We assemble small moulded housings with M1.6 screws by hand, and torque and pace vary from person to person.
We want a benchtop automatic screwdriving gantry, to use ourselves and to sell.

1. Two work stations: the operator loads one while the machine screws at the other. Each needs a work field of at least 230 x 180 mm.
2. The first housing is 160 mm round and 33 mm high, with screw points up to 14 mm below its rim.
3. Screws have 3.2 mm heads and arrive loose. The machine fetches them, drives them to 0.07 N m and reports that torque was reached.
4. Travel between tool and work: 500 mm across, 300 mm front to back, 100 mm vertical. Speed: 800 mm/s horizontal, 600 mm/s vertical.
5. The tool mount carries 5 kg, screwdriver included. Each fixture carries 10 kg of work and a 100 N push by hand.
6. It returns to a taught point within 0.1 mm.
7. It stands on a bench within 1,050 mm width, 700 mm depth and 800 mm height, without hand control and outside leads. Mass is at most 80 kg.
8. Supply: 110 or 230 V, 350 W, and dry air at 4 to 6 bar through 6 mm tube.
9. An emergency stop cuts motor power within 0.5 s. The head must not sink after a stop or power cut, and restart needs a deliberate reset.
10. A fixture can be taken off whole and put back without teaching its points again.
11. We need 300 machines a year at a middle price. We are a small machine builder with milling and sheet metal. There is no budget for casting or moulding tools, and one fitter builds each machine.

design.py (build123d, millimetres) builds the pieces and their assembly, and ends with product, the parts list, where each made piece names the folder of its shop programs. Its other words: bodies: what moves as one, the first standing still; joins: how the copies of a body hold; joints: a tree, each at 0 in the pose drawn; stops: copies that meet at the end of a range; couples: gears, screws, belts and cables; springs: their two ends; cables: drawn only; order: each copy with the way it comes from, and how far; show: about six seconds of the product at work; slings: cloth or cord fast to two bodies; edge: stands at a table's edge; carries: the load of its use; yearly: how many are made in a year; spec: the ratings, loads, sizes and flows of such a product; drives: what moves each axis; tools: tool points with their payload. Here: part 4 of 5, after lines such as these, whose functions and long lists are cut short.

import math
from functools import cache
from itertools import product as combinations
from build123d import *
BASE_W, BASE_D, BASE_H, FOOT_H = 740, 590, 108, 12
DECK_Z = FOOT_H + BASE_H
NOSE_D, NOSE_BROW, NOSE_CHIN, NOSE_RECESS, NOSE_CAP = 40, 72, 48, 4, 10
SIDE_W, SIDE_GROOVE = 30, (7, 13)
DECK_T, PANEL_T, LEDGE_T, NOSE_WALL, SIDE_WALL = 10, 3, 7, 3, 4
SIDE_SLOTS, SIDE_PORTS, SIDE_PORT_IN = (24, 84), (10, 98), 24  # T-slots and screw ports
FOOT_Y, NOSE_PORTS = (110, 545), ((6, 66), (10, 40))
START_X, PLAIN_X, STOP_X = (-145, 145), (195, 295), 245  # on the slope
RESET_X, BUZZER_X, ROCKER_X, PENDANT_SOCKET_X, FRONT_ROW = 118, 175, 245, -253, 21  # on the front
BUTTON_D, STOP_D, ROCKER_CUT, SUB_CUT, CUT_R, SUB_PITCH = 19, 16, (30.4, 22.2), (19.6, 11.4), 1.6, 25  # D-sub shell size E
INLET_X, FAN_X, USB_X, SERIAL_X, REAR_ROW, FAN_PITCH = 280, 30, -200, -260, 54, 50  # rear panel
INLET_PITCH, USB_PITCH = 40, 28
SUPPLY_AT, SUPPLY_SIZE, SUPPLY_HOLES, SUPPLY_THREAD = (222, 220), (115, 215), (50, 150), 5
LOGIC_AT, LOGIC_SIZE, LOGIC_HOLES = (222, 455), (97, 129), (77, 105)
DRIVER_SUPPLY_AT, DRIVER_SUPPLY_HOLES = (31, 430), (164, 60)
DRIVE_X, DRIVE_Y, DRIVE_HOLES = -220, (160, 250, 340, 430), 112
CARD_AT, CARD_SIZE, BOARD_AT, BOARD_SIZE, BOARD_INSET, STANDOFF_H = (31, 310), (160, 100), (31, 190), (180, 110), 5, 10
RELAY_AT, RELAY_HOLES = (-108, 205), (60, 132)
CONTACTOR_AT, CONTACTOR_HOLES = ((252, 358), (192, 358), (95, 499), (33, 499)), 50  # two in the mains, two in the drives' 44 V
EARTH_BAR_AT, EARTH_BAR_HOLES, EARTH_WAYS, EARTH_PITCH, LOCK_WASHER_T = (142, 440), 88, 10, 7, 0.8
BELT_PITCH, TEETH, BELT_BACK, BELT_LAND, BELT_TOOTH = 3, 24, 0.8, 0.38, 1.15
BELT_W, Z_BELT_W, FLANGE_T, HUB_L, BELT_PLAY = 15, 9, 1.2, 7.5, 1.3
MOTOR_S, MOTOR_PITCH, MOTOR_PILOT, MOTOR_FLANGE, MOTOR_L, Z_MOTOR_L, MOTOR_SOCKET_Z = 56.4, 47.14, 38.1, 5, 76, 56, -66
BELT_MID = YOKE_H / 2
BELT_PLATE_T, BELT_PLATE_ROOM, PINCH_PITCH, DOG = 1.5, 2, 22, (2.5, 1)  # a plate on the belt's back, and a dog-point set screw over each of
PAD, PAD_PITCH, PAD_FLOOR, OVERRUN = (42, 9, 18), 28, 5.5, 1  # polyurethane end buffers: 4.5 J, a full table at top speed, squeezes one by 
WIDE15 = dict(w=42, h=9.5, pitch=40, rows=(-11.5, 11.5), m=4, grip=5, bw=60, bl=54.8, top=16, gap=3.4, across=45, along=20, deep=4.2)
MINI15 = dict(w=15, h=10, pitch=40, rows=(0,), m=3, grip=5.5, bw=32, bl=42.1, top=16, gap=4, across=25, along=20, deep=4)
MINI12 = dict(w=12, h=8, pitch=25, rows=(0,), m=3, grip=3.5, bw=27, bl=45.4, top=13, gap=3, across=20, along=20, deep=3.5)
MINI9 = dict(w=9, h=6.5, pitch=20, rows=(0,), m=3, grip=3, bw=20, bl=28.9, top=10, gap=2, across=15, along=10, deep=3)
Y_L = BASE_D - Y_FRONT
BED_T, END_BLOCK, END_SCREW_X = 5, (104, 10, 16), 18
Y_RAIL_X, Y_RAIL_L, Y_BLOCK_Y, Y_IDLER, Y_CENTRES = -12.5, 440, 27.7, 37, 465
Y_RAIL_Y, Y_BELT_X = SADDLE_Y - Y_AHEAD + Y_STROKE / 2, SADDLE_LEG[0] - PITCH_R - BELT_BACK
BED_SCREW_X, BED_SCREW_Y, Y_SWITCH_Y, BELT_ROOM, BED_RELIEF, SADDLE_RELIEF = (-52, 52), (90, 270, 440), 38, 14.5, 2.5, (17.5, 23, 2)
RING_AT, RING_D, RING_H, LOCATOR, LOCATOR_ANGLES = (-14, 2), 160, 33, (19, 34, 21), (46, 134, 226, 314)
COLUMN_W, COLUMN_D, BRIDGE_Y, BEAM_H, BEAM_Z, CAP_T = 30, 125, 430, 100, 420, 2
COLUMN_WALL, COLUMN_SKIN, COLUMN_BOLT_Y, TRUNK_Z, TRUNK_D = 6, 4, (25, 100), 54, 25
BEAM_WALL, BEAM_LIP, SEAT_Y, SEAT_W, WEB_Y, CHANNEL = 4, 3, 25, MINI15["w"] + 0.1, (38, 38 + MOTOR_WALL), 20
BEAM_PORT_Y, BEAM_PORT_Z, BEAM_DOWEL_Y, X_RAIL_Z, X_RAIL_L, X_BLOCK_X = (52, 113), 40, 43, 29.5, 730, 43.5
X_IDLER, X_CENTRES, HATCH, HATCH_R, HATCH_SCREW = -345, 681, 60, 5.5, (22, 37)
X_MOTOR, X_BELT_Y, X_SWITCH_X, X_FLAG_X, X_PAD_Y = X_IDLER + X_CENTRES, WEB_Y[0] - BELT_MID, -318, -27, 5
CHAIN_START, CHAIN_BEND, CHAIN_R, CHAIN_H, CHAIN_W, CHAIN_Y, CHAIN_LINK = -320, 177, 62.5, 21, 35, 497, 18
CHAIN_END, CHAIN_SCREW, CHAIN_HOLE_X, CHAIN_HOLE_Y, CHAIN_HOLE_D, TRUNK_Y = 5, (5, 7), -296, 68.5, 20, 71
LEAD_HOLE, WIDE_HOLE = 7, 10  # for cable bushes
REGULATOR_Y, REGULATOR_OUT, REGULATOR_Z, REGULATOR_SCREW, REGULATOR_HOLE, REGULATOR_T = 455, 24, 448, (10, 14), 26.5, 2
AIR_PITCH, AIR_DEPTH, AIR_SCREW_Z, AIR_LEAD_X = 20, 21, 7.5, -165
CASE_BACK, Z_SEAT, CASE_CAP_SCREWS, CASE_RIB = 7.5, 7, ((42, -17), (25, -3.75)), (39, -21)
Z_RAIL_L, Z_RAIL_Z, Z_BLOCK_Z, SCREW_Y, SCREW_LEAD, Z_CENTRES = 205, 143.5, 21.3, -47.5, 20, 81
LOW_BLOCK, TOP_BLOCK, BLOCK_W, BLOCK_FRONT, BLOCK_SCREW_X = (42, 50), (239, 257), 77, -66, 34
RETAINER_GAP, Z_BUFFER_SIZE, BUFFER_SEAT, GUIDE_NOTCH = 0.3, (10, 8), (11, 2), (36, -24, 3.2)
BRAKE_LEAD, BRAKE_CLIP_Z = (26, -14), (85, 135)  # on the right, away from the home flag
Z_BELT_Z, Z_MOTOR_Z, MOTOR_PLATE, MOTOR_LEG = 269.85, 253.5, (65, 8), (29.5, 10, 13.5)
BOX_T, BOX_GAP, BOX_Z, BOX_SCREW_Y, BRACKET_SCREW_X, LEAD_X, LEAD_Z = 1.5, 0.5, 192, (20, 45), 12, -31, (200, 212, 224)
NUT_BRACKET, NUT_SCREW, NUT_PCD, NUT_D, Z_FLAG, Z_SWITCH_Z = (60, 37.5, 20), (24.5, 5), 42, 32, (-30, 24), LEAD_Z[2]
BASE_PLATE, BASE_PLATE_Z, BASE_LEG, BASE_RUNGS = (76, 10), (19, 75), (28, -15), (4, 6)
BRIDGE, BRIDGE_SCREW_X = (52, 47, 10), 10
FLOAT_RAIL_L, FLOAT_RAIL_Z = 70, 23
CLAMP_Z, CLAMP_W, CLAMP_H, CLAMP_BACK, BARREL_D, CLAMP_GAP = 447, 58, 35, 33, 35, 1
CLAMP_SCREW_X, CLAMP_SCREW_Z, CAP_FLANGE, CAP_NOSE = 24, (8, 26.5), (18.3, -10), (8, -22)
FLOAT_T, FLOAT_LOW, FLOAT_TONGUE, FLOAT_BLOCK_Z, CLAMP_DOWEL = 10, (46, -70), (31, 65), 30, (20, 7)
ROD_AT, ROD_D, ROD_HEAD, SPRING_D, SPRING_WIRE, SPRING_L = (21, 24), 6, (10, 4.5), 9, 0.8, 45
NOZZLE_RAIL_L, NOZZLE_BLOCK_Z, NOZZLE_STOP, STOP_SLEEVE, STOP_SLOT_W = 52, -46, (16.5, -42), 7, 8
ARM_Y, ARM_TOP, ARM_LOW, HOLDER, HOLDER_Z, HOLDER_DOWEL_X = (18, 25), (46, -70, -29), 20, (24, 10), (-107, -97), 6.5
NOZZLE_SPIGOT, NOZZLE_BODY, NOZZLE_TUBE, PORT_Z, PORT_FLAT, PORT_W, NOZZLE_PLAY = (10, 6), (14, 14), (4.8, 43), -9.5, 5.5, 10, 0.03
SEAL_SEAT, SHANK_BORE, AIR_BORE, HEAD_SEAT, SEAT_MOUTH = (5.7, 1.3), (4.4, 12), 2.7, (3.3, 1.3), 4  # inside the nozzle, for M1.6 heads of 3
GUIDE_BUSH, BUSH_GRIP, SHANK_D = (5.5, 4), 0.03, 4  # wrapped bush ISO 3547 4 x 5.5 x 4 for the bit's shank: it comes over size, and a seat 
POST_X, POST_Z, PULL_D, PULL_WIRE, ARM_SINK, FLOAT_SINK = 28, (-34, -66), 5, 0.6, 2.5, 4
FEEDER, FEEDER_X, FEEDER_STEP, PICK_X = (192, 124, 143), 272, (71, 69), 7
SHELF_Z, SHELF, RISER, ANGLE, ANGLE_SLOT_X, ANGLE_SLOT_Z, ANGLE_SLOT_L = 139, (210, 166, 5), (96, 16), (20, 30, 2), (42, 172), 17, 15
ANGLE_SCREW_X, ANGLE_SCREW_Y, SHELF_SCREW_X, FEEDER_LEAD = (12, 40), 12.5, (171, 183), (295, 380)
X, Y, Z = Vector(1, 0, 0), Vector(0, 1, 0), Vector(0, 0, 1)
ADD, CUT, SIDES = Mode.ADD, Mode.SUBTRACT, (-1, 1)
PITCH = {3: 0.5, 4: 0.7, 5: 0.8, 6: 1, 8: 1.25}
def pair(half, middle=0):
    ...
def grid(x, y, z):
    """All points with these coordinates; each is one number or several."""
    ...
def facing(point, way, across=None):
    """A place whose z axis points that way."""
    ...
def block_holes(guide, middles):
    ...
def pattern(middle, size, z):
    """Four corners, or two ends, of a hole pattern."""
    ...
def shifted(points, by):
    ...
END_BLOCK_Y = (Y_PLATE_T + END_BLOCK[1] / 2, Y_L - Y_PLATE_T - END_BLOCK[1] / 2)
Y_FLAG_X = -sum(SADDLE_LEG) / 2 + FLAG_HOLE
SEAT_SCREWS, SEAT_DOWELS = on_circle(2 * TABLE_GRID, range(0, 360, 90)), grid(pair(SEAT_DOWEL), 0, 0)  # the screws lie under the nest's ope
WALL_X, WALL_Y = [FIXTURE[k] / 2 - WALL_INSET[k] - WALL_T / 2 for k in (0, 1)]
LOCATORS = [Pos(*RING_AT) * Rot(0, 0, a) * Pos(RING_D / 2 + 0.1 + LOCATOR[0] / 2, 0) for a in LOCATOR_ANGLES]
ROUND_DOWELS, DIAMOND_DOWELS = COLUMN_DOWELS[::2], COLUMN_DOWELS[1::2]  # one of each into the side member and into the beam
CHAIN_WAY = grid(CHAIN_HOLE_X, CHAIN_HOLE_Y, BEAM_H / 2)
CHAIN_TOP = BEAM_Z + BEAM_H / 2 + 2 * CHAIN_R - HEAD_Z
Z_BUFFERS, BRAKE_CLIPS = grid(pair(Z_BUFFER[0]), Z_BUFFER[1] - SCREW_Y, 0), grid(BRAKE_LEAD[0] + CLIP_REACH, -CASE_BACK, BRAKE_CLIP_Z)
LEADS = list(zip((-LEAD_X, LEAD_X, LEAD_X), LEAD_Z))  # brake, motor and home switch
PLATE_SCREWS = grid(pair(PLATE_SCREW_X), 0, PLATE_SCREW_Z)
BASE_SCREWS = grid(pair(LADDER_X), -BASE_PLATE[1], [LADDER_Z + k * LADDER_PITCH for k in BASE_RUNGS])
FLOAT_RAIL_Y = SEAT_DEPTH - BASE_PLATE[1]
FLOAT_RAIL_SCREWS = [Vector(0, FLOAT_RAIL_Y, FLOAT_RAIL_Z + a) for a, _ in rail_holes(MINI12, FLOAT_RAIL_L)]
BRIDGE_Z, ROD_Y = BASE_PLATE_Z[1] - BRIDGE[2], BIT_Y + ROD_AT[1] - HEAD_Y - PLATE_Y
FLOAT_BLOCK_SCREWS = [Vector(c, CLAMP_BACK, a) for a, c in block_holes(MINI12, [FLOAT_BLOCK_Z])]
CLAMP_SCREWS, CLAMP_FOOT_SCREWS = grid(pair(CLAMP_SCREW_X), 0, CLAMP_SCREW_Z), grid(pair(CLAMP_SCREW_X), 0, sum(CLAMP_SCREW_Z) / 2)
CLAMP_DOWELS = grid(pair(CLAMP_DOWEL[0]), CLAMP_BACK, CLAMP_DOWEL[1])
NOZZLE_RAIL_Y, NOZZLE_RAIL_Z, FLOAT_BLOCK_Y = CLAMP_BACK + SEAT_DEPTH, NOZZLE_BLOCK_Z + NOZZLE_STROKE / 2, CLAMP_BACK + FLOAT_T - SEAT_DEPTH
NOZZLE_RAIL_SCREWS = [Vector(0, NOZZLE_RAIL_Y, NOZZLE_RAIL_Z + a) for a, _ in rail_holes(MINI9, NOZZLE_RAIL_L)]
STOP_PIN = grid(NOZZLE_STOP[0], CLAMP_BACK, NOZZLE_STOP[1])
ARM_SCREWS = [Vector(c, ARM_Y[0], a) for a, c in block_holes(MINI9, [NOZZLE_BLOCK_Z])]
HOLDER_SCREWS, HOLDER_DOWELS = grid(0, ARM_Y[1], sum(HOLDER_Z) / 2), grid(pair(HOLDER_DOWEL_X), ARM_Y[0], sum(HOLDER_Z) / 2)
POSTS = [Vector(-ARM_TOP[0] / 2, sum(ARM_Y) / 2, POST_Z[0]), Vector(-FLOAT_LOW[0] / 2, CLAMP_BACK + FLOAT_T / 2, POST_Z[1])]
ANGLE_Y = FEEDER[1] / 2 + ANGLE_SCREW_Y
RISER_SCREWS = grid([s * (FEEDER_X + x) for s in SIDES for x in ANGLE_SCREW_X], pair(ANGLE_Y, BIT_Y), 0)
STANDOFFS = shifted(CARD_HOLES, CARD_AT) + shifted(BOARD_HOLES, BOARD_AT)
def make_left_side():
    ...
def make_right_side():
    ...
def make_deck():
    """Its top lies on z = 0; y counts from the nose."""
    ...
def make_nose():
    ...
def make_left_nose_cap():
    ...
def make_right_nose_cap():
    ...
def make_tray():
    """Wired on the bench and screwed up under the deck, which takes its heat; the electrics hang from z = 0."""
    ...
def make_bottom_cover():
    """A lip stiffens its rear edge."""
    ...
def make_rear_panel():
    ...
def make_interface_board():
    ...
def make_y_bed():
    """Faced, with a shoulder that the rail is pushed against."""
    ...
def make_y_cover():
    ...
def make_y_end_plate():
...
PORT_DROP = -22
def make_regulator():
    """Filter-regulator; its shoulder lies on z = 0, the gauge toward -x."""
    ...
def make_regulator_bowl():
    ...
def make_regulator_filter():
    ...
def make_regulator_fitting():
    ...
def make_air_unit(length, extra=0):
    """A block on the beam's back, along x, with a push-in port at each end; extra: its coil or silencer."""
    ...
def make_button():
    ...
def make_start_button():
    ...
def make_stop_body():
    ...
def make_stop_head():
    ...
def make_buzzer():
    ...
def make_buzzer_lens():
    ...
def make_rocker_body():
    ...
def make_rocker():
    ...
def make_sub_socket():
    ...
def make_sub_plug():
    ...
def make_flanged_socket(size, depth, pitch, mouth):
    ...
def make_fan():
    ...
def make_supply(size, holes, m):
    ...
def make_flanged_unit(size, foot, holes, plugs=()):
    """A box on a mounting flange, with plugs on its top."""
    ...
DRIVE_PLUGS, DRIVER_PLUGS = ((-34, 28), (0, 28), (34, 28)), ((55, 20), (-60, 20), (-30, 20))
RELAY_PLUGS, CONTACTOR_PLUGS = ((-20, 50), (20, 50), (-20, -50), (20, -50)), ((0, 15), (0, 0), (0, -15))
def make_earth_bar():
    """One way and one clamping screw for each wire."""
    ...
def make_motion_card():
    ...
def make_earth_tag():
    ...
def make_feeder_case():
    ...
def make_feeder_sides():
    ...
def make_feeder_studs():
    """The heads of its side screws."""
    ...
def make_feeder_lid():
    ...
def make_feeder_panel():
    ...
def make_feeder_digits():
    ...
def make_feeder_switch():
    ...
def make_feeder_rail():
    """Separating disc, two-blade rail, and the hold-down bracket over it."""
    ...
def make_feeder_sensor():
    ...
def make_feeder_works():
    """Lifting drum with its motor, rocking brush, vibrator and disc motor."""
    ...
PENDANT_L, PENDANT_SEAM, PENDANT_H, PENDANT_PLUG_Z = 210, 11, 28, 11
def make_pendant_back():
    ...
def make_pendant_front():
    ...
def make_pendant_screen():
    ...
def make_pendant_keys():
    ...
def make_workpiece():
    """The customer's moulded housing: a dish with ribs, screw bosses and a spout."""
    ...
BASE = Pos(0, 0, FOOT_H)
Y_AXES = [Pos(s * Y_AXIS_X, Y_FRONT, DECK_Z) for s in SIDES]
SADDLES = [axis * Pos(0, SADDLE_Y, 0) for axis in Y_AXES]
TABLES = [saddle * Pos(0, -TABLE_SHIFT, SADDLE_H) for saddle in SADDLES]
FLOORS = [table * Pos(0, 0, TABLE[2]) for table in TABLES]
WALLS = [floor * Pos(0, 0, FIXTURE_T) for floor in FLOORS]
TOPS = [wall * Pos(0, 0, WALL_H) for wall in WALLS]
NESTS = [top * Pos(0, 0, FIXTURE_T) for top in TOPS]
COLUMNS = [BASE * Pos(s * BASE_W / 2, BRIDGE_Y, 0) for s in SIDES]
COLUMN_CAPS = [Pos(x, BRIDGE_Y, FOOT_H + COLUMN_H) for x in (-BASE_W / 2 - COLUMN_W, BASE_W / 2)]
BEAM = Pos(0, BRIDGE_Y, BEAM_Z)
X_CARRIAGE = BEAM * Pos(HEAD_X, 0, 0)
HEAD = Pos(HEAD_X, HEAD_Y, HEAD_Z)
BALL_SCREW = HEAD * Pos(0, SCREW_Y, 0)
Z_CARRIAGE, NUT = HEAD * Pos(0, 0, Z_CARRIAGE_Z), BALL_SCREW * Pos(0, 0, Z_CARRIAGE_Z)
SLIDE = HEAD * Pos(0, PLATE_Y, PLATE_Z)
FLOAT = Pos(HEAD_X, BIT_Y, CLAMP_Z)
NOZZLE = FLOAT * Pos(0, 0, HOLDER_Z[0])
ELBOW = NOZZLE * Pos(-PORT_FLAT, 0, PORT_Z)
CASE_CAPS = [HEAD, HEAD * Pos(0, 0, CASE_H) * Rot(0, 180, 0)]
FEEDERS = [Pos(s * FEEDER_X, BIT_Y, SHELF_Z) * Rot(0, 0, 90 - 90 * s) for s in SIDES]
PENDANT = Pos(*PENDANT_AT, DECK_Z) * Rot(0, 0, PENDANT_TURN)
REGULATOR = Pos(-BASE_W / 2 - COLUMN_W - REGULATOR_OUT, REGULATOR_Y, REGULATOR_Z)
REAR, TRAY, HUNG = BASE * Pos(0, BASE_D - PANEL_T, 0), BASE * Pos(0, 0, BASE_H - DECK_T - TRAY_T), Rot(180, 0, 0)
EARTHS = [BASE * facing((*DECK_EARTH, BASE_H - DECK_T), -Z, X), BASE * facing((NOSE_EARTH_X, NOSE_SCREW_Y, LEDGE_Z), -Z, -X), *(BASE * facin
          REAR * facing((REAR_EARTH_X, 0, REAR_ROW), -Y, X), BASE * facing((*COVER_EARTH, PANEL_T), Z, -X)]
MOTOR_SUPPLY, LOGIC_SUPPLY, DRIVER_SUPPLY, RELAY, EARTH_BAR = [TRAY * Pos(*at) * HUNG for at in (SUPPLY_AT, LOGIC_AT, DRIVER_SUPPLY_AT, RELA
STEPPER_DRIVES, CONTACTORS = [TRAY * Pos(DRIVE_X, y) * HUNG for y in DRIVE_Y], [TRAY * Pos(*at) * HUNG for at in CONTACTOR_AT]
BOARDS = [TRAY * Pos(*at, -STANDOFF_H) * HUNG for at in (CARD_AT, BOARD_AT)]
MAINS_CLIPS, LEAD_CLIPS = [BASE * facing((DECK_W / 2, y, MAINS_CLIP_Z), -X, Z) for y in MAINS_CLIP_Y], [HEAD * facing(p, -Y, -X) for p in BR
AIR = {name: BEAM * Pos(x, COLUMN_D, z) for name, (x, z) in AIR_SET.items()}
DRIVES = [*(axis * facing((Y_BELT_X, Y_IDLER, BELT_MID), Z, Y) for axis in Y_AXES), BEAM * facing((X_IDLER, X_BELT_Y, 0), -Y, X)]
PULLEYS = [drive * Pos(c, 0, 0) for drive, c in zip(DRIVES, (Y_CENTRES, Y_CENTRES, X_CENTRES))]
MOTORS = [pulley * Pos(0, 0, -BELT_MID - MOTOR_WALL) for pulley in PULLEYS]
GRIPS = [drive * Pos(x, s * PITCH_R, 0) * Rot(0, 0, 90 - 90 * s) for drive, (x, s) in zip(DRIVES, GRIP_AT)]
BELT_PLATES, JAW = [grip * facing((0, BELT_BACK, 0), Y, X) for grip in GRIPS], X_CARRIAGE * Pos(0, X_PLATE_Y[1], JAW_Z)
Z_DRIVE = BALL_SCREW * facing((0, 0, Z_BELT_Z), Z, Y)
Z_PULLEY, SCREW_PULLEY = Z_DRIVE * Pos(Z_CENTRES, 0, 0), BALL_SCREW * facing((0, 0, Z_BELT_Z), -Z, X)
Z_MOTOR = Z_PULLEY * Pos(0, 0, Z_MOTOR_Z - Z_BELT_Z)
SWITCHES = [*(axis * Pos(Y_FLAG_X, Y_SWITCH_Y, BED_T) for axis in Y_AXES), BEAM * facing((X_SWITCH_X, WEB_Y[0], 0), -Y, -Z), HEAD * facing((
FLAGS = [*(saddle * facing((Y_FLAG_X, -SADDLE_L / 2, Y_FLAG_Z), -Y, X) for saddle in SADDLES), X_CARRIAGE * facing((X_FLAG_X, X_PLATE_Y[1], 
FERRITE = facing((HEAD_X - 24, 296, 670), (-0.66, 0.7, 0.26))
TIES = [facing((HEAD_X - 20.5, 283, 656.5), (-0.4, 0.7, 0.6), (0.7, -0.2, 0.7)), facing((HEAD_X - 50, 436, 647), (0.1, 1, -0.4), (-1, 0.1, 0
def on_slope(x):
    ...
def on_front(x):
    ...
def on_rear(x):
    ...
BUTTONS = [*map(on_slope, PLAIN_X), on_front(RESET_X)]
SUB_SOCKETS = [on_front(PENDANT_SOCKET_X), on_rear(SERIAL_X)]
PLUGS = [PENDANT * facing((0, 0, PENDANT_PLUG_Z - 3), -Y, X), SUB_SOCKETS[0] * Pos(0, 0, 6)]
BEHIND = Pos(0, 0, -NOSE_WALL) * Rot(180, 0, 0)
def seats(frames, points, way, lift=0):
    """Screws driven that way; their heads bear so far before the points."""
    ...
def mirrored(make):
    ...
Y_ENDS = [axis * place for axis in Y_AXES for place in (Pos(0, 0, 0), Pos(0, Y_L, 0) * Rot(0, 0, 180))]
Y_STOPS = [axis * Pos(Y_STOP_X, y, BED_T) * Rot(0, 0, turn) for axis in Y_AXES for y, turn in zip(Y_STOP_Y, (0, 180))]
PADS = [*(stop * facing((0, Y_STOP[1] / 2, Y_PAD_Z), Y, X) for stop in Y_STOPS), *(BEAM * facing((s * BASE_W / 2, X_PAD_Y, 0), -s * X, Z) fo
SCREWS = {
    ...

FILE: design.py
    "Z plate screw": ("ISO4762 M4x10", seats(SLIDE, PLATE_SCREWS, Y, -4.2)),
    "Float base screw": ("ISO4762 M4x12", seats(SLIDE, BASE_SCREWS, Y, -4.5)),
    "Float rail screw": ("ISO4762 M3x10", seats(SLIDE, FLOAT_RAIL_SCREWS, Y, MINI12["grip"])),
    "Bridge screw": ("ISO4762 M4x12", seats(SLIDE, grid(pair(BRIDGE_SCREW_X), -BASE_PLATE[1] / 2, BASE_PLATE_Z[1]), -Z, -4.5)),
    "Float block screw": ("ISO7380 M3x8", seats(FLOAT, FLOAT_BLOCK_SCREWS, Y, -FLOAT_SINK)),
    "Clamp screw": ("ISO4762 M4x30", seats(FLOAT, CLAMP_FOOT_SCREWS, Y, -9 - CLAMP_GAP / 2)),
    "Pinch screw": ("ISO4762 M4x16", seats(FLOAT, CLAMP_SCREWS, Y, -CAP_FLANGE[1] - 4)),
    "Nozzle rail screw": ("ISO4762 M3x8", seats(FLOAT, NOZZLE_RAIL_SCREWS, Y, MINI9["grip"])),
    "Arm screw": ("ISO7380 M3x6", seats(FLOAT, ARM_SCREWS, Y, -ARM_SINK)),
    "Holder screw": ("ISO4762 M4x14", seats(FLOAT, HOLDER_SCREWS, -Y)),
    "Nozzle screw": ("ISO4026 M3x10", seats(NOZZLE, grid((NOZZLE_SPIGOT[0] - NOZZLE_PLAY) / 2, 0, NOZZLE_SPIGOT[1] / 2), -X, 10)),
    "Riser screw": ("ISO7380 M4x30", seats(Pos(0, 0, SHELF_Z), RISER_SCREWS, -Z, ANGLE[2])),
    "Shelf screw": ("ISO7380 M4x14", seats(FEEDERS[1], grid(SHELF_SCREW_X, pair(ANGLE_Y), 0), -Z, ANGLE[2])),
    "Feeder screw": ("ISO7380 M4x10", mirrored(lambda s: seats(FEEDERS, grid(ANGLE_SLOT_X, s * FEEDER[1] / 2, ANGLE_SLOT_Z), -s * Y, ANGLE[2]))),
}


def screws(name):
    return each(SCREWS[name][1], make_screw(SCREWS[name][0]))


def each(places, piece):
    return [place * piece for place in places]


def at(frames, points, way=Z, across=None):
    return [frame * facing(p, way, across) for frame in (frames if isinstance(frames, list) else [frames]) for p in points]


if __name__ == "__main__":
    assembly = Compound(children=[
        Pos(0, 0, DECK_Z) * make_deck(),  # Deck-1
        BASE * Pos(-BASE_W / 2, NOSE_D, 0) * make_left_side(),  # Left side-1
        BASE * Pos(BASE_W / 2, NOSE_D, 0) * make_right_side(),  # Right side-1
        BASE * make_nose(),  # Nose-1
        BASE * Pos(NOSE_CAP - BASE_W / 2, 0, 0) * make_left_nose_cap(),  # Left nose cap-1
        BASE * Pos(BASE_W / 2 - NOSE_CAP, 0, 0) * make_right_nose_cap(),  # Right nose cap-1
        TRAY * make_tray(),  # Tray-1
        BASE * make_bottom_cover(),  # Bottom cover-1
        REAR * make_rear_panel(),  # Rear panel-1
        *each(at(BASE, grid(pair((BASE_W - SIDE_W) / 2), FOOT_Y, 0), -Z), make_stud_buffer(28, FOOT_H, 8, 13)),  # Foot
        *each(mirrored(lambda s: at(COLUMNS[s > 0], grid(-s * 3, COLUMN_BOLT_Y, SIDE_SLOTS), -s * X, Y)), make_slot_nut()),  # Slot nut
        *each(map(on_slope, START_X), make_start_button()),  # Start button
        *each(map(on_slope, START_X), tube(11.6, 16, 0.5, 1.9)),  # Start ring
        *each(BUTTONS, make_button()),  # Button
        *each([place * BEHIND for place in (*map(on_slope, START_X), *BUTTONS)], make_nut(BUTTON_D, 22, 3)),  # Button nut
        on_slope(STOP_X) * make_stop_body(),  # Stop body-1
        on_slope(STOP_X) * make_stop_head(),  # Stop head-1
        on_front(BUZZER_X) * make_buzzer(),  # Buzzer-1
        on_front(BUZZER_X) * make_buzzer_lens(),  # Buzzer lens-1
        *each([on_slope(STOP_X) * BEHIND, on_front(BUZZER_X) * BEHIND], make_nut(STOP_D, 19, 4)),  # Panel nut
        on_front(ROCKER_X) * make_rocker_body(),  # Mains switch-1
        on_front(ROCKER_X) * make_rocker(),  # Mains rocker-1
        *each(SUB_SOCKETS, make_sub_socket()),  # Sub socket
        *each(at(SUB_SOCKETS, grid(pair(SUB_PITCH / 2), 0, 1), Z, Y), make_standoff(5, 5)),  # Jack post
        on_rear(INLET_X) * make_flanged_socket((27.2, 31.6), 26, INLET_PITCH, (24, 17)),  # Mains inlet-1
        on_rear(USB_X) * make_flanged_socket((15.6, 14.6), 22, USB_PITCH, (9, 8)),  # USB socket-1
        REAR * facing((FAN_X, 0, REAR_ROW), -Y, X) * make_fan(),  # Fan-1
        MOTOR_SUPPLY * make_supply(SUPPLY_SIZE, SUPPLY_HOLES, 4),  # Motor supply-1
        LOGIC_SUPPLY * make_supply(LOGIC_SIZE, LOGIC_HOLES, 3),  # Logic supply-1
        DRIVER_SUPPLY * make_flanged_unit((150, 80, 42), (176, 80), DRIVER_SUPPLY_HOLES, DRIVER_PLUGS),  # Driver supply-1
        *each(STEPPER_DRIVES, make_flanged_unit((102, 75, 34), (120, 75), (DRIVE_HOLES, 0), DRIVE_PLUGS)),  # Stepper drive
        RELAY * make_flanged_unit((84, 121, 23), (84, 142), RELAY_HOLES, RELAY_PLUGS),  # Stop relay-1
        *each(CONTACTORS, make_flanged_unit((42, 45, 49), (58, 45), (CONTACTOR_HOLES, 0), CONTACTOR_PLUGS)),  # Contactor
        EARTH_BAR * make_earth_bar(),  # Earth bar-1
        *each(MAINS_CLIPS, make_clip(6)),  # Mains clip
        *each(at(TRAY, STANDOFFS, -Z), make_standoff(STANDOFF_H, 5.5, 5)),  # Standoff
        BOARDS[0] * make_motion_card(),  # Motion card-1
        BOARDS[1] * make_interface_board(),  # Interface board-1
        *each(EARTHS, make_earth_tag()),  # Earth tag
        *each(EARTHS, tube(4.3, 8, 1, 1 + LOCK_WASHER_T)),  # Lock washer
        *each(Y_AXES, make_y_bed()),  # Y bed
        *each(at(Y_AXES, grid(0, Y_L / 2, 0)), make_y_cover()),  # Y cover
        *each(Y_ENDS, make_y_end_plate()),  # Y end plate
        *each([end * Pos(0, END_BLOCK_Y[0], BED_T) for end in Y_ENDS], make_y_end_block()),  # Y end block
        *each(at(Y_AXES, grid(Y_RAIL_X, Y_RAIL_Y, BED_T), Z, Y), make_rail(WIDE15, Y_RAIL_L)),  # Y rail
        *each(at(SADDLES, grid(Y_RAIL_X, pair(Y_BLOCK_Y), BED_T), Z, Y), make_block(WIDE15)),  # Y block
        *each(Y_STOPS, make_y_stop()),  # Y stop
        *each(PADS[:4], make_pad()),  # Y buffer
        *each(PADS[4:], make_pad()),  # X buffer
        *each(MOTORS, make_motor(MOTOR_L)),  # Axis motor
        *each(MOTORS, make_motor_shaft(MOTOR_L)),  # Axis motor shaft
        *each(PULLEYS, make_pulley(BELT_W, 8)),  # Axis pulley
        *each([drive * Pos(0, 0, -BELT_MID) for drive in DRIVES], make_idler_yoke()),  # Idler yoke
        *each([drive * Pos(0, 0, -13) for drive in DRIVES], make_dowel(5, 26)),  # Idler pin
        *each(DRIVES, make_idler_wheel()),  # Idler wheel
        *each(DRIVES, make_idler_sleeve()),  # Idler inner rings
        *each(DRIVES[:2], make_belt(Y_CENTRES, BELT_W)),  # Y belt
        DRIVES[2] * make_belt(X_CENTRES, BELT_W),  # X belt-1
        *each(GRIPS, make_belt_grip()),  # Belt grip
        *each(BELT_PLATES, make_belt_plate()),  # Belt plate
        *each(at(BELT_PLATES, grid(pair(PINCH_PITCH / 2), 0, BELT_PLATE_T)), make_dog_screw()),  # Belt screw
        *each(SWITCHES, make_home_switch()),  # Home switch
        *each(FLAGS[:3], make_home_flag()),  # Home flag
        FLAGS[3] * make_z_flag(),  # Z flag-1
        *each(SADDLES, make_y_saddle()),  # Y saddle
        *each(TABLES, make_table_plate()),  # Table plate
        *each(at(TABLES, SEAT_DOWELS), make_dowel(6, 16)),  # Seat dowel
        *each(FLOORS, make_fixture_floor()),  # Fixture floor
        *each(at(WALLS, grid(0, pair(WALL_Y), 0)), make_long_wall()),  # Long wall
        *each(at(WALLS, grid(pair(WALL_X), 0, 0)), make_short_wall()),  # Short wall
        *each(TOPS, make_fixture_top()),  # Fixture top
        *each([nest * place for nest in NESTS for place in LOCATORS], make_locator()),  # Locator
        *each([nest * Pos(*RING_AT) for nest in NESTS], make_workpiece()),  # Workpiece
        COLUMNS[0] * make_left_column(),  # Left column-1
        COLUMNS[1] * make_right_column(),  # Right column-1
        *each(mirrored(lambda s: at(COLUMNS[s > 0], shifted(ROUND_DOWELS, -s * SIDE_WALL * X), s * X)), make_dowel(6, 10)),  # Column dowel
        *each(mirrored(lambda s: [COLUMNS[s > 0] * facing(p - s * SIDE_WALL * X, s * X, q - p) for p, q in zip(DIAMOND_DOWELS, ROUND_DOWELS)]), make_diamond_pin(6, 10, SIDE_WALL)),  # Diamond pin
        *each(COLUMN_CAPS, make_column_cap()),  # Column cap
        BEAM * make_beam(),  # Beam-1
        BEAM * make_face_cover(),  # Face cover-1
        BEAM * Pos(X_MOTOR, COLUMN_D, 0) * make_hatch(),  # Hatch-1
        *each(at(BEAM, grid(0, SEAT_Y, pair(X_RAIL_Z)), -Y, X), make_rail(MINI15, X_RAIL_L)),  # X rail
        *each(at(X_CARRIAGE, grid(pair(X_BLOCK_X), SEAT_Y, pair(X_RAIL_Z)), -Y, X), make_block(MINI15)),  # X block
        X_CARRIAGE * make_x_carriage(),  # X carriage-1
        JAW * make_belt_jaw(),  # Belt jaw-1
        Pos(CHAIN_START, CHAIN_Y, BEAM_Z + BEAM_H / 2) * make_drag_chain(),  # Drag chain-1
        REGULATOR * Pos(REGULATOR_OUT, 0, 0) * make_regulator_bracket(),  # Regulator bracket-1
        REGULATOR * make_regulator(),  # Regulator-1
        REGULATOR * make_regulator_bowl(),  # Regulator bowl-1
        REGULATOR * make_regulator_filter(),  # Regulator filter-1
        REGULATOR * tube(26, 34, REGULATOR_T, 8.5),  # Regulator ring-1
        *each(mirrored(lambda s: at(REGULATOR, grid(0, s * 20, PORT_DROP), s * Y)), make_regulator_fitting()),  # Regulator fitting
        *each(mirrored(lambda s: at(REGULATOR, grid(0, s * 32, PORT_DROP), s * Y)), tube(6, 12.5, 0, 3)),  # Regulator collar
        AIR["valve"] * make_air_unit(56, 26),  # Air valve-1
        AIR["ejector"] * make_air_unit(36, 20),  # Ejector-1
        AIR["switch"] * make_air_unit(30),  # Vacuum switch-1
        AIR["filter"] * make_air_unit(44),  # Suction filter-1
        HEAD * make_z_case(),  # Z case-1
        HEAD * make_z_cover(),  # Z cover-1
        *each(CASE_CAPS, make_z_cap()),  # Z cap
        HEAD * facing((0, -Z_SEAT, Z_RAIL_Z), -Y, Z) * make_rail(MINI15, Z_RAIL_L),  # Z rail-1
        *each(at(Z_CARRIAGE, grid(0, -Z_SEAT, pair(Z_BLOCK_Z)), -Y, Z), make_block(MINI15)),  # Z block
        BALL_SCREW * Pos(0, 0, TOP_BLOCK[0]) * make_top_block(),  # Top block-1
        BALL_SCREW * Pos(0, 0, LOW_BLOCK[0]) * make_low_block(),  # Low block-1
        BALL_SCREW * Pos(0, 0, TOP_BLOCK[1]) * make_retainer(),  # Retainer-1
        *each(at(BALL_SCREW, grid(0, 0, (SCREW_SHOULDER, SCREW_SHOULDER + 8))), tube(17.2, 28, 0, 8)),  # Thrust outer ring
        *each(at(BALL_SCREW, grid(0, 0, (SCREW_SHOULDER, SCREW_SHOULDER + 8))), tube(12, 17.1, 0, 8)),  # Thrust inner ring
        BALL_SCREW * Pos(0, 0, LOW_BLOCK[1] - 5) * tube(13, 19, 0, 5),  # Tail outer ring-1
        BALL_SCREW * Pos(0, 0, LOW_BLOCK[1] - 5) * tube(10, 12.9, 0, 5),  # Tail inner ring-1
        BALL_SCREW * make_ball_screw(),  # Ball screw-1
        NUT * Pos(0, 0, -NUT_BRACKET[2] / 2) * make_ball_nut(),  # Ball nut-1
        BALL_SCREW * Pos(0, 0, TOP_BLOCK[1]) * make_lock_nut(),  # Lock nut-1
        BALL_SCREW * Pos(0, 0, LOW_BLOCK[0]) * make_brake(),  # Brake-1
        BALL_SCREW * Pos(0, 0, BRAKE_FACE) * make_brake_disc(),  # Brake disc-1
        BALL_SCREW * make_brake_key(),  # Brake key-1
        BALL_SCREW * Pos(0, 0, LOW_BLOCK[1]) * make_screw_seal(),  # Screw seal-1
        *each(LEAD_CLIPS, make_clip(3)),  # Lead clip
        *each(at(BALL_SCREW, shifted(Z_BUFFERS, (LOW_BLOCK[1] - BUFFER_SEAT[1]) * Z)) + at(BALL_SCREW, shifted(Z_BUFFERS, TOP_BLOCK[0] * Z), -Z), make_stud_buffer(*Z_BUFFER_SIZE, 4, 6)),  # Z buffer
        HEAD * Pos(0, 0, Z_MOTOR_Z) * make_motor_bracket(),  # Motor bracket-1
        Z_MOTOR * make_motor(Z_MOTOR_L),  # Z motor-1
        Z_MOTOR * make_motor_shaft(Z_MOTOR_L),  # Z motor shaft-1
        Z_PULLEY * make_pulley(Z_BELT_W, 8),  # Z motor pulley-1
        SCREW_PULLEY * make_pulley(Z_BELT_W, 10),  # Screw pulley-1
        Z_DRIVE * make_belt(Z_CENTRES, Z_BELT_W),  # Z belt-1
        HEAD * Pos(0, 0, BOX_Z) * make_motor_box(),  # Motor box-1
        *each(at(HEAD, [(x, MOTOR_PLATE[0], z) for x, z in LEADS], Y), make_grommet()),  # Grommet
        *each(at(Y_AXES, grid(Y_FLAG_X, Y_SWITCH_Y, -DECK_T), -Z) + at(BEAM, grid(X_SWITCH_X, WEB_Y[1], 0), Y) + at(HEAD, [(x, 0, z) for x, z in LEADS[::2]], Y), make_bush(LEAD_HOLE, 6)),  # Lead bush
        HEAD * Pos(*BRAKE_LEAD, LOW_BLOCK[1]) * make_bush(LEAD_HOLE, LOW_BLOCK[1] - LOW_BLOCK[0]),  # Block bush-1
        *each(at(BASE, grid(pair(FEEDER_LEAD[0]), FEEDER_LEAD[1], BASE_H)) + at(BEAM, grid(AIR_LEAD_X, COLUMN_D, 0), Y), make_bush(WIDE_HOLE, BEAM_WALL)),  # Wide bush
        COLUMNS[0] * facing((SIDE_W, COLUMN_D / 2, TRUNK_Z), X) * make_bush(TRUNK_D, SIDE_W + COLUMN_WALL),  # Side bush-1
        BEAM * facing((-BASE_W / 2, TRUNK_Y, 0), X) * make_bush(TRUNK_D, COLUMN_WALL),  # Column bush-1
        BEAM * Pos(CHAIN_WAY[0]) * make_bush(CHAIN_HOLE_D, BEAM_WALL),  # Beam bush-1
        HEAD * Pos(0, MOTOR_PLATE[0] + BOX_T, CHAIN_TOP) * make_chain_bracket(),  # Chain bracket-1
        Z_CARRIAGE * make_z_carriage(),  # Z carriage-1
        NUT * make_nut_bracket(),  # Nut bracket-1
        SLIDE * make_z_plate(),  # Z plate-1
        SLIDE * make_tool_key(),  # Tool key-1
        SLIDE * make_float_base(),  # Float base-1
        SLIDE * Pos(0, 0, BRIDGE_Z) * make_spring_bridge(),  # Spring bridge-1
        SLIDE * facing((0, FLOAT_RAIL_Y, FLOAT_RAIL_Z), -Y, Z) * make_rail(MINI12, FLOAT_RAIL_L),  # Float rail-1
        FLOAT * facing((0, FLOAT_BLOCK_Y + MINI12["top"], FLOAT_BLOCK_Z), -Y, Z) * make_block(MINI12),  # Float block-1
        FLOAT * make_float_plate(),  # Float plate-1
        *each(at(FLOAT, shifted(CLAMP_DOWELS, FLOAT_T * Y), -Y), make_dowel(4, 16)),  # Clamp dowel

        FLOAT * facing(STOP_PIN[0] + FLOAT_T * Y, -Y) * make_dowel(4, 24),  # Stop pin-1
        FLOAT * facing(STOP_PIN[0], -Y) * tube(4, STOP_SLEEVE, 0, 14),  # Stop sleeve-1
        FLOAT * make_clamp_block(),  # Clamp block-1
        FLOAT * make_clamp_cap(),  # Clamp cap-1
        *each(at(FLOAT, grid(pair(ROD_AT[0]), ROD_AT[1], CLAMP_H)), make_spring_rod()),  # Spring rod
        *each(at(FLOAT, grid(pair(ROD_AT[0]), ROD_AT[1], CLAMP_H)), make_float_spring()),  # Float spring
        FLOAT * make_driver_case(),  # Driver case-1
        FLOAT * make_driver_lever(),  # Driver lever-1
        FLOAT * make_driver_nose(),  # Driver nose-1
        FLOAT * make_driver_relief(),  # Driver sleeve-1
        FLOAT * make_driver_works(),  # Driver motor-1
        FLOAT * make_driver_spindle(),  # Driver spindle-1
        FLOAT * make_bit(),  # Bit-1
        FERRITE * tube(7.2, 17, 0, 27),  # Ferrite-1
        *each(TIES, make_cable_tie()),  # Cable tie
        FLOAT * Pos(0, 0, NECK_TIE.Z) * make_neck_tie(),  # Neck tie-1
        FLOAT * facing((0, NOZZLE_RAIL_Y, NOZZLE_RAIL_Z), -Y, Z) * make_rail(MINI9, NOZZLE_RAIL_L),  # Nozzle rail-1
        FLOAT * facing((0, NOZZLE_RAIL_Y, NOZZLE_BLOCK_Z), -Y, Z) * make_block(MINI9),  # Nozzle block-1
        FLOAT * make_nozzle_arm(),  # Nozzle arm-1
        NOZZLE * make_nozzle_holder(),  # Nozzle holder-1
        *each(at(FLOAT, shifted(HOLDER_DOWELS, (ARM_Y[1] - ARM_Y[0]) * Y), -Y), make_dowel(3, 12)),  # Holder dowel
        NOZZLE * Pos(0, 0, NOZZLE_SPIGOT[1]) * tube(SHANK_D + 0.04, GUIDE_BUSH[0] + BUSH_GRIP, 0, GUIDE_BUSH[1]),  # Bit bush-1
        NOZZLE * make_nozzle(),  # Nozzle-1
        NOZZLE * Pos(0, 0, NOZZLE_SPIGOT[1] - SEAL_SEAT[1] / 2) * make_bit_seal(),  # Bit seal-1
        ELBOW * make_elbow(),  # Elbow-1
        ELBOW * Pos(ELBOW_X, 0, ELBOW_TOP - 3) * tube(6, 12.5, 0, 3),  # Elbow collar-1
        *each(at(FLOAT, POSTS, -X), make_spring_post()),  # Spring post
        FLOAT * facing(PULL_ENDS[1] - 1.5 * PULL_WAY, PULL_WAY) * make_nozzle_spring(),  # Nozzle spring-1
        *each(at(FEEDERS[0], grid(0, pair(ANGLE_Y), DECK_Z - SHELF_Z)), make_high_riser()),  # High riser
        *each(at(FEEDERS[1], grid(0, pair(ANGLE_Y), DECK_Z - SHELF_Z)), make_low_riser()),  # Low riser
        FEEDERS[1] * Pos(0, 0, -SHELF[2]) * make_feeder_shelf(),  # Feeder shelf-1
        *each(at(FEEDERS[1], grid(SHELF_SCREW_X, pair(ANGLE_Y), -SHELF[2]), -Z, Y) + at(EARTHS[4:], grid(0, 0, 1 + LOCK_WASHER_T), Z, X), make_insert_nut()),  # Insert nut
        *each(at(FEEDERS, grid(0, FEEDER[1] / 2, 0)), make_left_hand_angle()),  # Left-hand angle
        *each(at(FEEDERS, grid(0, -FEEDER[1] / 2, 0)), make_right_hand_angle()),  # Right-hand angle
        *each(FEEDERS, make_feeder_case()),  # Feeder case
        *each(FEEDERS, make_feeder_sides()),  # Feeder sides
        *each(FEEDERS, make_feeder_studs()),  # Feeder studs
        *each(FEEDERS, make_feeder_lid()),  # Feeder lid
        *each(FEEDERS, make_feeder_panel()),  # Feeder panel
        *each(FEEDERS, make_feeder_digits()),  # Feeder digits
        *each(FEEDERS, make_feeder_switch()),  # Feeder switch
        *each(FEEDERS, make_feeder_rail()),  # Feeder rail
        *each(FEEDERS, make_feeder_sensor()),  # Feeder sensor
        *each(FEEDERS, make_feeder_works()),  # Feeder works
        PENDANT * make_pendant_back(),  # Pendant back-1
        PENDANT * make_pendant_front(),  # Pendant front-1
        PENDANT * make_pendant_screen(),  # Pendant screen-1
        PENDANT * make_pendant_keys(),  # Pendant keys-1
        *each(PLUGS, make_sub_plug()),  # Pendant plug
        *screws("Deck screw"),  # Deck screw
        *screws("Nose screw"),  # Nose screw
        *screws("Nose cap screw"),  # Nose cap screw
        *screws("Tray screw"),  # Tray screw
        *screws("Cover screw"),  # Cover screw
        *screws("Rear screw"),  # Rear screw
        *screws("Fan screw"),  # Fan screw
        *screws("Socket screw"),  # Socket screw
        *screws("Supply screw"),  # Supply screw
        *screws("Logic screw"),  # Logic screw
        *screws("Unit screw"),  # Unit screw
        *screws("Earth bar screw"),  # Earth bar screw
        *screws("Earth screw"),  # Earth screw
        *screws("Earth bolt"),  # Earth bolt
        *screws("Clip screw"),  # Clip screw
        *screws("Board screw"),  # Board screw
        *screws("Bed screw"),  # Bed screw
        *screws("Y rail screw"),  # Y rail screw
        *screws("End block screw"),  # End block screw
        *screws("Y stop screw"),  # Y stop screw
        *screws("Buffer screw"),  # Buffer screw
        *screws("End plate screw"),  # End plate screw
        *screws("Y cover screw"),  # Y cover screw
        *screws("Jack screw"),  # Jack screw
        *screws("Motor screw"),  # Motor screw
        *screws("Hub screw"),  # Hub screw
        *screws("Saddle screw"),  # Saddle screw
        *screws("Y grip screw"),  # Y grip screw
        *screws("Flag screw"),  # Flag screw
        *screws("Switch screw"),  # Switch screw
        *screws("Table screw"),  # Table screw
        *screws("Seat screw"),  # Seat screw
        *screws("Floor screw"),  # Floor screw
        *screws("Top screw"),  # Top screw
        *screws("Locator screw"),  # Locator screw
        *screws("Column bolt"),  # Column bolt
        *screws("Beam bolt"),  # Beam bolt
        *screws("Column cap screw"),  # Column cap screw
        *screws("Face screw"),  # Face screw
        *screws("Hatch screw"),  # Hatch screw
        *screws("Regulator screw"),  # Regulator screw
        *screws("Air set screw"),  # Air set screw
        *screws("Chain screw"),  # Chain screw
        *screws("X rail screw"),  # X rail screw
        *screws("X block screw"),  # X block screw
        *screws("Jaw screw"),  # Jaw screw
        *screws("X grip screw"),  # X grip screw
        *screws("Case screw"),  # Case screw
        *screws("Z rail screw"),  # Z rail screw
        *screws("Low block screw"),  # Low block screw
        *screws("Top block screw"),  # Top block screw
        *screws("Retainer screw"),  # Retainer screw
        *screws("Brake screw"),  # Brake screw
        *screws("Case cap screw"),  # Case cap screw
        *screws("Z cover screw"),  # Z cover screw
        *screws("Box screw"),  # Box screw
        *screws("Chain bracket screw"),  # Chain bracket screw
        *screws("Z block screw"),  # Z block screw
        *screws("Nut screw"),  # Nut screw
        *screws("Nut bracket screw"),  # Nut bracket screw
        *screws("Z plate screw"),  # Z plate screw
        *screws("Float base screw"),  # Float base screw
        *screws("Float rail screw"),  # Float rail screw
        *screws("Bridge screw"),  # Bridge screw
        *screws("Float block screw"),  # Float block screw
        *screws("Clamp screw"),  # Clamp screw
        *screws("Pinch screw"),  # Pinch screw
        *screws("Nozzle rail screw"),  # Nozzle rail screw
        *screws("Arm screw"),  # Arm screw
        *screws("Holder screw"),  # Holder screw
        *screws("Nozzle screw"),  # Nozzle screw
        *screws("Riser screw"),  # Riser screw
        *screws("Shelf screw"),  # Shelf screw
        *screws("Feeder screw"),  # Feeder screw
    ])


# Pieces
def made(material, finish, *names):
    return {name: {"folder": name.lower().replace(" ", "_").replace("-", "_"), "material": material, "finish": finish} for name in names}


def bought(sold_as, material, finish, grams, *threads, **more):
    return {"bought": sold_as, "material": material, "finish": finish, "grams": grams, **({"threads": [t for group in threads for t in group]} if threads else {}), **more}


def thread(male, m, starts, way, length, pitch=None):
    starts = starts if isinstance(starts, list) else [Vector(starts)]
    return [{"male": male, "d": m, "pitch": pitch or PITCH[m], "from": list(p), "to": list(p + way * length)} for p in starts]


def guide_block(sold_as, guide, grams):
    return bought(sold_as, STEEL, "steel", grams, thread(False, guide["m"], [Vector(*p, guide["top"]) for p in block_holes(guide, [0])], -Z, guide["deep"]))


def wheel(width, bore, grams):
    holes = [thread(False, 4, way * bore / 2 + Z * hub_screw_z(width), way, 4) for way in (X, Y)]
    return bought(f"timing pulley HTD 3M, {TEETH} teeth, for a belt {width} wide, bore {bore}", PLATE_AL, "aluminium", grams, *holes)


def bush(hole, length, grams):
    return bought(f"push-in rubber cable bush {hole} x {length}", "rubber", "black rubber", grams)


def buffer(d, height, m, stud, grams, kind="rubber", material="rubber"):
    return bought(f"{kind} buffer {d} x {height} with stud M{m} x {stud}", material, "black rubber", grams, thread(True, m, O, -Z, stud))


O = (0, 0, 0)
PLATE_AL, SECTION_AL, SHEET_AL, SHEET_STEEL, STEEL = "aluminium 6061-T6", "aluminium 6063-T6", "aluminium 5052-H32", "steel DC01", "bearing steel 100Cr6"
GREY, ANODISED, BLACK, ORANGE, BLUE = "#9b9da0 paint", "#c4c6c9 anodised", "#161618 plastic", "#d9661c plastic", "#1f3fb4 plastic"
DRIVER, FEEDER_UNIT, PENDANT_UNIT = "electric clutch screwdriver with DC motor, 30 V 30 W, 0.05 to 0.25 N m, 1000 rpm, with cross bit No. 00", "rotary screw feeder 24 V 8 W for M1.6 screws", "teach pendant 5 V with display and keys"
AXIS_MOTOR, LIFT_MOTOR = "stepper motor NEMA 23, 76 long, 1.9 N m, 2.8 A", "stepper motor NEMA 23, 56 long, 1.2 N m, 4 A, 1.2 mH"
START_UNIT, STOP_UNIT, BUZZER_UNIT = "push button 19 mm with ring lamp 24 V", "emergency stop button 16 mm, two break contacts, 24 V 3 A", "panel buzzer 16 mm with lamp 24 V"
ROCKER_UNIT, AIR_UNIT, ELBOW_UNIT = "lit rocker switch, two poles, 250 V 16 A", "filter-regulator G1/4 with gauge and push-in fittings 6", "push-in elbow M5 for tube 6, stud 3 long"
IDLER_UNIT, SCREW_UNIT, BRAKE_UNIT = f"idler pulley HTD 3M, {TEETH} teeth, on two ball bearings 695", f"ball screw and nut 16 x {SCREW_LEAD}, ends machined", "closed spring-applied brake with friction flange, 24 V 7 W, 0.5 N m"
PIECES = {
    **made(SECTION_AL, GREY, "Left side", "Right side", "Nose", "Y cover"),
    **made(PLATE_AL, GREY, "Deck", "Left nose cap", "Right nose cap"),
    **made(SECTION_AL, ANODISED, "Left column", "Right column", "Beam", "Face cover", "Z case", "Z cover"),
    **made(SECTION_AL, "aluminium", "Y saddle", "Z carriage"),
    **made(PLATE_AL, ANODISED, "Y bed", "Z cap"),
    **made(PLATE_AL, "aluminium", "Y end block", "Y stop", "Table plate", "Idler yoke", "X carriage", "Belt jaw", "Top block", "Low block", "Motor bracket", "Nut bracket", "Z plate", "Float base", "Spring bridge",
           "Float plate", "Clamp block", "Clamp cap", "Nozzle arm", "Nozzle holder", "High riser", "Low riser"),
    **made(SHEET_AL, GREY, "Y end plate", "Rear panel"),
    **made(SHEET_AL, ANODISED, "Column cap", "Hatch"),
    **made(SHEET_AL, "aluminium", "Tray", "Bottom cover", "Left-hand angle", "Right-hand angle"),
    **made(SHEET_STEEL, "#e4e4e2 paint", "Motor box"),
    **made(SHEET_STEEL, "zinc steel", "Retainer", "Belt plate", "Chain bracket", "Regulator bracket"),
    **made("stainless steel 304", "stainless steel", "Home flag", "Z flag", "Float spring", "Nozzle spring"),
    **made("stainless steel 303", "stainless steel", "Nozzle"),
    **made("phenolic laminate", "#c2561c plastic", "Fixture top"),
    **made("phenolic laminate", "#b85a10 plastic", "Long wall", "Short wall"),
    **made("phenolic laminate", "#8a2c10 plastic", "Fixture floor"),
    **made("phenolic laminate", "#5a2410 plastic", "Feeder shelf"),
    **made("acetal (POM)", "white plastic", "Locator"),
    **made("FR4", "green plastic", "Interface board"),
    **{name: {"bought": standard, "finish": "stainless steel"} for name, (standard, _) in SCREWS.items()},
    "Idler pin": {"bought": "ISO2338 5x26"}, "Seat dowel": {"bought": "ISO2338 6x16"}, "Column dowel": {"bought": "ISO2338 6x10"},
    "Clamp dowel": {"bought": "ISO2338 4x16"}, "Stop pin": {"bought": "ISO2338 4x24"}, "Holder dowel": {"bought": "ISO2338 3x12"},
    "Diamond pin": bought("diamond locating pin 6 m6 x 10, hardened and ground, head 4 long", STEEL, "steel", 2),
    "Foot": buffer(28, FOOT_H, 8, 13, 18), "Z buffer": buffer(*Z_BUFFER_SIZE, 4, 6, 2, "polyurethane", "TPU"),
    **{name: bought("polyurethane buffer block {} x {} x {}, 90 Shore A, with two counterbored holes".format(*PAD), "TPU", "black rubber", 7) for name in ("X buffer", "Y buffer")},
    "Stop sleeve": bought(f"polyurethane sleeve 4 x {STOP_SLEEVE} x 14, 90 Shore A", "TPU", "black rubber", 0.4),
    "Bit bush": bought("wrapped plain bush 4 x 5.5 x 4, lined with PTFE", "phosphor bronze", "bronze", 0.3),
    "Screw seal": bought("V-ring V-16A", "rubber NBR", "black rubber", 0.7),
    "Mains clip": bought("P-clip for cable 6", "PA6", BLACK, 0.7), "Lead clip": bought("P-clip for cable 3", "PA6", BLACK, 0.4),
    "Grommet": bought("rubber grommet 8 x 5", "rubber", "black rubber", 0.3),
    "Lead bush": bush(LEAD_HOLE, 6, 0.2), "Block bush": bush(LEAD_HOLE, LOW_BLOCK[1] - LOW_BLOCK[0], 0.2), "Wide bush": bush(WIDE_HOLE, BEAM_WALL, 0.3), "Beam bush": bush(CHAIN_HOLE_D, BEAM_WALL, 0.6),
    "Column bush": bush(TRUNK_D, COLUMN_WALL, 1), "Side bush": bush(TRUNK_D, SIDE_W + COLUMN_WALL, 4),
    "Insert nut": bought("self-locking nut ISO 10511 M4", "stainless steel 304", "stainless steel", 1, thread(False, 4, O, Z, 5)),
    "Belt screw": bought("set screw with dog point, ISO 4028 M4 x 6", "stainless steel 304", "stainless steel", 0.4, thread(True, 4, O, Z, 6 - DOG[1])),
    "Brake key": bought("parallel key DIN 6885 A 2 x 2 x 8", "steel C45", "steel", 0.3),
    "Tool key": bought("parallel key DIN 6885 A 6 x 6 x 70", "steel C45", "steel", 19),
    "Slot nut": bought("slot nut M6 with sprung ball", "mild steel S235", "zinc steel", 11, thread(False, 6, O, Z, 6)),
    "Start button": bought(START_UNIT, "stainless steel 304", "stainless steel", 22, thread(True, BUTTON_D, O, -Z, 22, 1)),
    "Start ring": bought(START_UNIT, "PC", "#2fd08a plastic", 0.2),
    "Button": bought("push button 19 mm, 24 V 2 A", "stainless steel 304", "stainless steel", 22, thread(True, BUTTON_D, O, -Z, 22, 1)),
    "Button nut": bought("panel nut M19 x 1", "brass C360", "nickel", 3, thread(False, BUTTON_D, O, Z, 3, 1)),
    "Stop body": bought(STOP_UNIT, "PA6", "#e6c619 plastic", 16, thread(True, STOP_D, O, -Z, 14, 1)),
    "Stop head": bought(STOP_UNIT, "PA6", "#d21f32 plastic", 7),
    "Buzzer": bought(BUZZER_UNIT, "PA6", BLACK, 10, thread(True, STOP_D, O, -Z, 18, 1)),
    "Buzzer lens": bought(BUZZER_UNIT, "PC", "#6e1218 plastic", 1),
    "Panel nut": bought("panel nut M16 x 1", "PA6", BLACK, 1, thread(False, STOP_D, O, Z, 4, 1)),
    "Mains switch": bought(ROCKER_UNIT, "PA6", BLACK, 14), "Mains rocker": bought(ROCKER_UNIT, "PC", "#e0202a plastic", 3),
    "Sub socket": bought("D-sub socket, 9 poles", "steel DC01", "nickel", 7),
    "Jack post": bought("jack post M3 x 5", "brass C360", "nickel", 1, thread(True, 3, O, -Z, 6), thread(False, 3, (0, 0, 5), -Z, 4.5)),
    "Standoff": bought("hexagon standoff M3 x 10, male and female", "brass C360", "brass", 2, thread(True, 3, O, -Z, 5), thread(False, 3, (0, 0, STANDOFF_H), -Z, 6)),
    "Mains inlet": bought("IEC C14 inlet with fuse 250 V 6.3 A", "PA6", BLACK, 18),
    "USB socket": bought("USB B panel socket", "PA6", BLACK, 10),
    "Fan": bought("fan 60 x 25, 24 V 2 W", "PBT-GF30", BLACK, 55, thread(False, 4, grid(pair(FAN_PITCH / 2), pair(FAN_PITCH / 2), 0), Z, 10)),
    "Motor supply": bought("enclosed power supply 110/230 V to 48 V 7.3 A, 350 W, set to 44 V", SHEET_AL, "aluminium", 760, thread(False, 4, pattern((0, 0), SUPPLY_HOLES, 0), Z, SUPPLY_THREAD)),
    "Logic supply": bought("enclosed power supply 110/230 V to 24 V 4.5 A, 108 W", SHEET_AL, "aluminium", 350, thread(False, 3, pattern((0, 0), LOGIC_HOLES, 0), Z, SUPPLY_THREAD)),
    "Driver supply": bought("screwdriver controller 110/230 V to 30 V 2 A, with start input and torque signal", "ABS", BLACK, 520),
    "Stepper drive": bought("stepper drive 20 to 50 V, 5.6 A", SHEET_AL, "#202428 paint", 280),
    "Stop relay": bought("two-channel safety relay 24 V 3 W with monitored reset, instant and delayed contacts 3 A, on a screw-on foot", "PA6", "#e6c619 plastic", 260),
    "Contactor": bought("mini contactor 250 V 9 A, 48 V DC 8 A, with mirror contact, coil 24 V 3 W with suppressor", "PA6", "#d8d8d0 plastic", 200),
    "Earth bar": bought(f"earth bar, {EARTH_WAYS} ways", "brass C360", "nickel", 55),
    "Motion card": bought("motion controller card, four axes, 24 V 5 W", "FR4", "green plastic", 170),
    "Earth tag": bought("ring terminal M4, earth", "copper", "tin", 1),
    "Lock washer": bought("serrated lock washer DIN 6798 A 4.3", "stainless steel 304", "stainless steel", 0.1),
    "Y rail": bought(f"miniature guide rail, wide 15, {Y_RAIL_L} long", STEEL, "steel", 1260),
    "X rail": bought(f"miniature guide rail 15, {X_RAIL_L} long", STEEL, "steel", 780),
    "Z rail": bought(f"miniature guide rail 15, {Z_RAIL_L} long", STEEL, "steel", 218),
    "Float rail": bought(f"miniature guide rail 12, {FLOAT_RAIL_L} long", STEEL, "steel", 45),
    "Nozzle rail": bought(f"miniature guide rail 9, {NOZZLE_RAIL_L} long", STEEL, "steel", 20),
    "Y block": guide_block("miniature ball guide block, wide 15", WIDE15, 143),
    "X block": guide_block("miniature ball guide block 15", MINI15, 59), "Z block": guide_block("miniature ball guide block 15", MINI15, 59),
    "Float block": guide_block("miniature ball guide block 12, long", MINI12, 54), "Nozzle block": guide_block("miniature ball guide block 9", MINI9, 16),
    "Axis motor": bought(AXIS_MOTOR, "mild steel S235", "#202022 paint", 800), "Axis motor shaft": bought(AXIS_MOTOR, "steel C45", "steel", 300),
    "Z motor": bought(LIFT_MOTOR, "mild steel S235", "#202022 paint", 520), "Z motor shaft": bought(LIFT_MOTOR, "steel C45", "steel", 180),
    "Axis pulley": wheel(BELT_W, 8, 22), "Z motor pulley": wheel(Z_BELT_W, 8, 16), "Screw pulley": wheel(Z_BELT_W, 10, 15),
    "Idler wheel": bought(IDLER_UNIT, PLATE_AL, "aluminium", 17), "Idler inner rings": bought(IDLER_UNIT, STEEL, "steel", 4),
    "Y belt": bought("timing belt HTD 3M, 15 wide, open, 1002 long", "rubber", "black rubber", 36, flexible=True),
    "X belt": bought("timing belt HTD 3M, 15 wide, open, 1434 long", "rubber", "black rubber", 52, flexible=True),
    "Z belt": bought("timing belt HTD 3M, 9 wide, endless, 234 long", "rubber", "black rubber", 5, flexible=True),
    "Belt grip": bought("toothed belt clamp block HTD 3M, 15 wide", PLATE_AL, "aluminium", 14, thread(False, 3, GRIP_HOLES, -Z, 10)),
    "Home switch": bought("slotted optical switch 24 V, NPN, with pigtail and keyed plug", "PBT-GF30", BLACK, 3),
    "Ball screw": bought(SCREW_UNIT, STEEL, "steel", 350, thread(True, 12, (0, 0, THREAD_START), Z, LOCK_NUT_H + 1.5, 1)), "Ball nut": bought(SCREW_UNIT, STEEL, "steel", 200),
    "Lock nut": bought("self-locking bearing nut M12 x 1", "steel C45", "blackened steel", 8, thread(False, 12, O, Z, LOCK_NUT_H, 1)),
    "Thrust outer ring": bought("angular contact ball bearing 7001", STEEL, "steel", 14), "Thrust inner ring": bought("angular contact ball bearing 7001", STEEL, "steel", 7),
    "Tail outer ring": {"bought": "BEARING 6800"}, "Tail inner ring": {"bought": "BEARING 6800"},
    "Brake": bought(BRAKE_UNIT, "mild steel S235", "zinc steel", 190), "Brake disc": bought(BRAKE_UNIT, "mild steel S235", "blackened steel", 15),
    "Drag chain": bought("drag chain 15 x 26, closed, radius 62, with end brackets and strain reliefs", "PA6-GF30", BLACK, 330),
    "Regulator": bought(AIR_UNIT, "aluminium A380", "#161618 paint", 190, thread(True, 26, O, Z, 9, 1.5)), "Regulator bowl": bought(AIR_UNIT, "PC", "clear", 20),
    "Regulator filter": bought(AIR_UNIT, "sintered bronze", "bronze", 8), "Regulator fitting": bought(AIR_UNIT, "brass C360", "nickel", 12), "Regulator collar": bought(AIR_UNIT, "acetal (POM)", BLUE, 0.4),
    "Regulator ring": bought("panel ring M26 x 1.5", "acetal (POM)", "#b3161c plastic", 3, thread(False, 26, (0, 0, REGULATOR_T), Z, 8.5 - REGULATOR_T, 1.5)),
    "Air valve": bought("solenoid valve 3/2, 24 V 2.5 W, for tube 6", "aluminium A380", "aluminium", 110),
    "Ejector": bought("vacuum ejector with silencer, for tube 6", "PBT-GF30", "white plastic", 25),
    "Vacuum switch": bought("vacuum switch 24 V, NPN, for tube 6", "PBT-GF30", "#d8d8d0 plastic", 30),
    "Suction filter": bought("suction filter for tube 6", "PC", "#e8e8e8 plastic", 20),
    "Driver case": bought(DRIVER, "ABS", "#86a9e6 plastic", 60), "Driver lever": bought(DRIVER, "ABS", BLACK, 4), "Driver nose": bought(DRIVER, "PA6-GF30", BLACK, 30),
    "Driver sleeve": bought(DRIVER, "TPE", BLACK, 5), "Driver motor": bought(DRIVER, "mild steel S235", "steel", 330), "Driver spindle": bought(DRIVER, "steel C45", "steel", 50),
    "Bit": bought(DRIVER, "tool steel O1", "steel", 5),
    "Bit seal": {"bought": "ORING 3.8x1"},
    "Ferrite": bought("clip-on ferrite for cable 7", "PA6", BLACK, 20),
    "Elbow": bought(ELBOW_UNIT, "PBT-GF30", BLACK, 5, thread(True, 5, O, X, ELBOW_STUD)), "Elbow collar": bought(ELBOW_UNIT, "acetal (POM)", BLUE, 0.4),
    "Spring rod": bought("shoulder screw 6 x 55, M5, ISO 7379", "stainless steel 303", "stainless steel", 16, thread(True, 5, (0, 0, -1.6), -Z, 7.9)),
    "Cable tie": bought("cable tie 2.5 x 100", "PA6", "white plastic", 0.2), "Neck tie": bought("cable tie 2.5 x 150", "PA6", "white plastic", 0.3),
    "Spring post": bought("spring anchor post M3", "stainless steel 303", "stainless steel", 1, thread(True, 3, O, -Z, 6)),
    "Feeder case": bought(FEEDER_UNIT, "stainless steel 304", "stainless steel", 1150, *(thread(False, 4, grid(ANGLE_SLOT_X, s * (FEEDER[1] / 2 - 2), ANGLE_SLOT_Z), -s * Y, 8) for s in SIDES)),
    "Feeder sides": bought(FEEDER_UNIT, SHEET_STEEL, "#121214 paint", 500), "Feeder studs": bought(FEEDER_UNIT, "mild steel S235", "zinc steel", 4),
    "Feeder lid": bought(FEEDER_UNIT, "PC", "#3a3632 plastic", 14), "Feeder panel": bought(FEEDER_UNIT, "PC", "#3f7fd0 plastic", 3), "Feeder digits": bought(FEEDER_UNIT, "PC", "#c8203a plastic", 1),
    "Feeder switch": bought(FEEDER_UNIT, "PA6", BLACK, 3), "Feeder rail": bought(FEEDER_UNIT, "stainless steel 304", "stainless steel", 75),
    "Feeder sensor": bought(FEEDER_UNIT, "PBT-GF30", BLACK, 2), "Feeder works": bought(FEEDER_UNIT, "mild steel S235", "steel", 800),
    "Pendant back": bought(PENDANT_UNIT, "ABS", "#a8401c plastic", 150, thread(False, 3, grid(pair(SUB_PITCH / 2), 0, PENDANT_PLUG_Z - 3), Y, 5)),
    "Pendant front": bought(PENDANT_UNIT, "ABS", "#1d1e24 plastic", 190), "Pendant screen": bought(PENDANT_UNIT, "glass", "#56606e plastic", 25), "Pendant keys": bought(PENDANT_UNIT, "silicone", "#b9c6d8 plastic", 5),
    "Pendant plug": bought("moulded D-sub plug, 9 poles, with thumb screws", "PVC", ORANGE, 22, thread(True, 3, grid(pair(SUB_PITCH / 2), 0, 0), -Z, 4)),
    "Workpiece": bought("the customer's moulded housing", "ABS", "#f1ebe4 plastic", 135, prop=True),
}


# Bodies and joints
def one(*names, n=1):
    return [f"{name}-{n}" for name in names]


def run(name, count=None, k=0):
    """The k-th run of so many copies; a whole set of screws if no count is given."""
    count = count or len(SCREWS[name][1])
    return [f"{name}-{k * count + n + 1}" for n in range(count)]


def half(name, k):
    return run(name, len(SCREWS[name][1]) // 2, k)


def sets(*names):
    return [copy for name in names for copy in run(name)]


def table_body(k):
    return [*one("Y saddle", "Table plate", "Fixture floor", "Fixture top", "Workpiece", "Belt grip", "Belt plate", "Home flag", n=k + 1), *run("Locator", 4, k),
            *(c for name in ("Y block", "Seat dowel", "Long wall", "Short wall", "Flag screw", "Belt screw") for c in run(name, 2, k)),
            *(c for name in ("Saddle screw", "Y grip screw", "Table screw", "Seat screw", "Floor screw", "Top screw", "Locator screw") for c in half(name, k))]


BELT_AXES, BELT_SLIDES = ("left y", "right y", "x"), ("left table", "right table", "x carriage")
DRIVER_PARTS = one("Driver case", "Driver lever", "Driver nose", "Driver sleeve", "Driver motor")
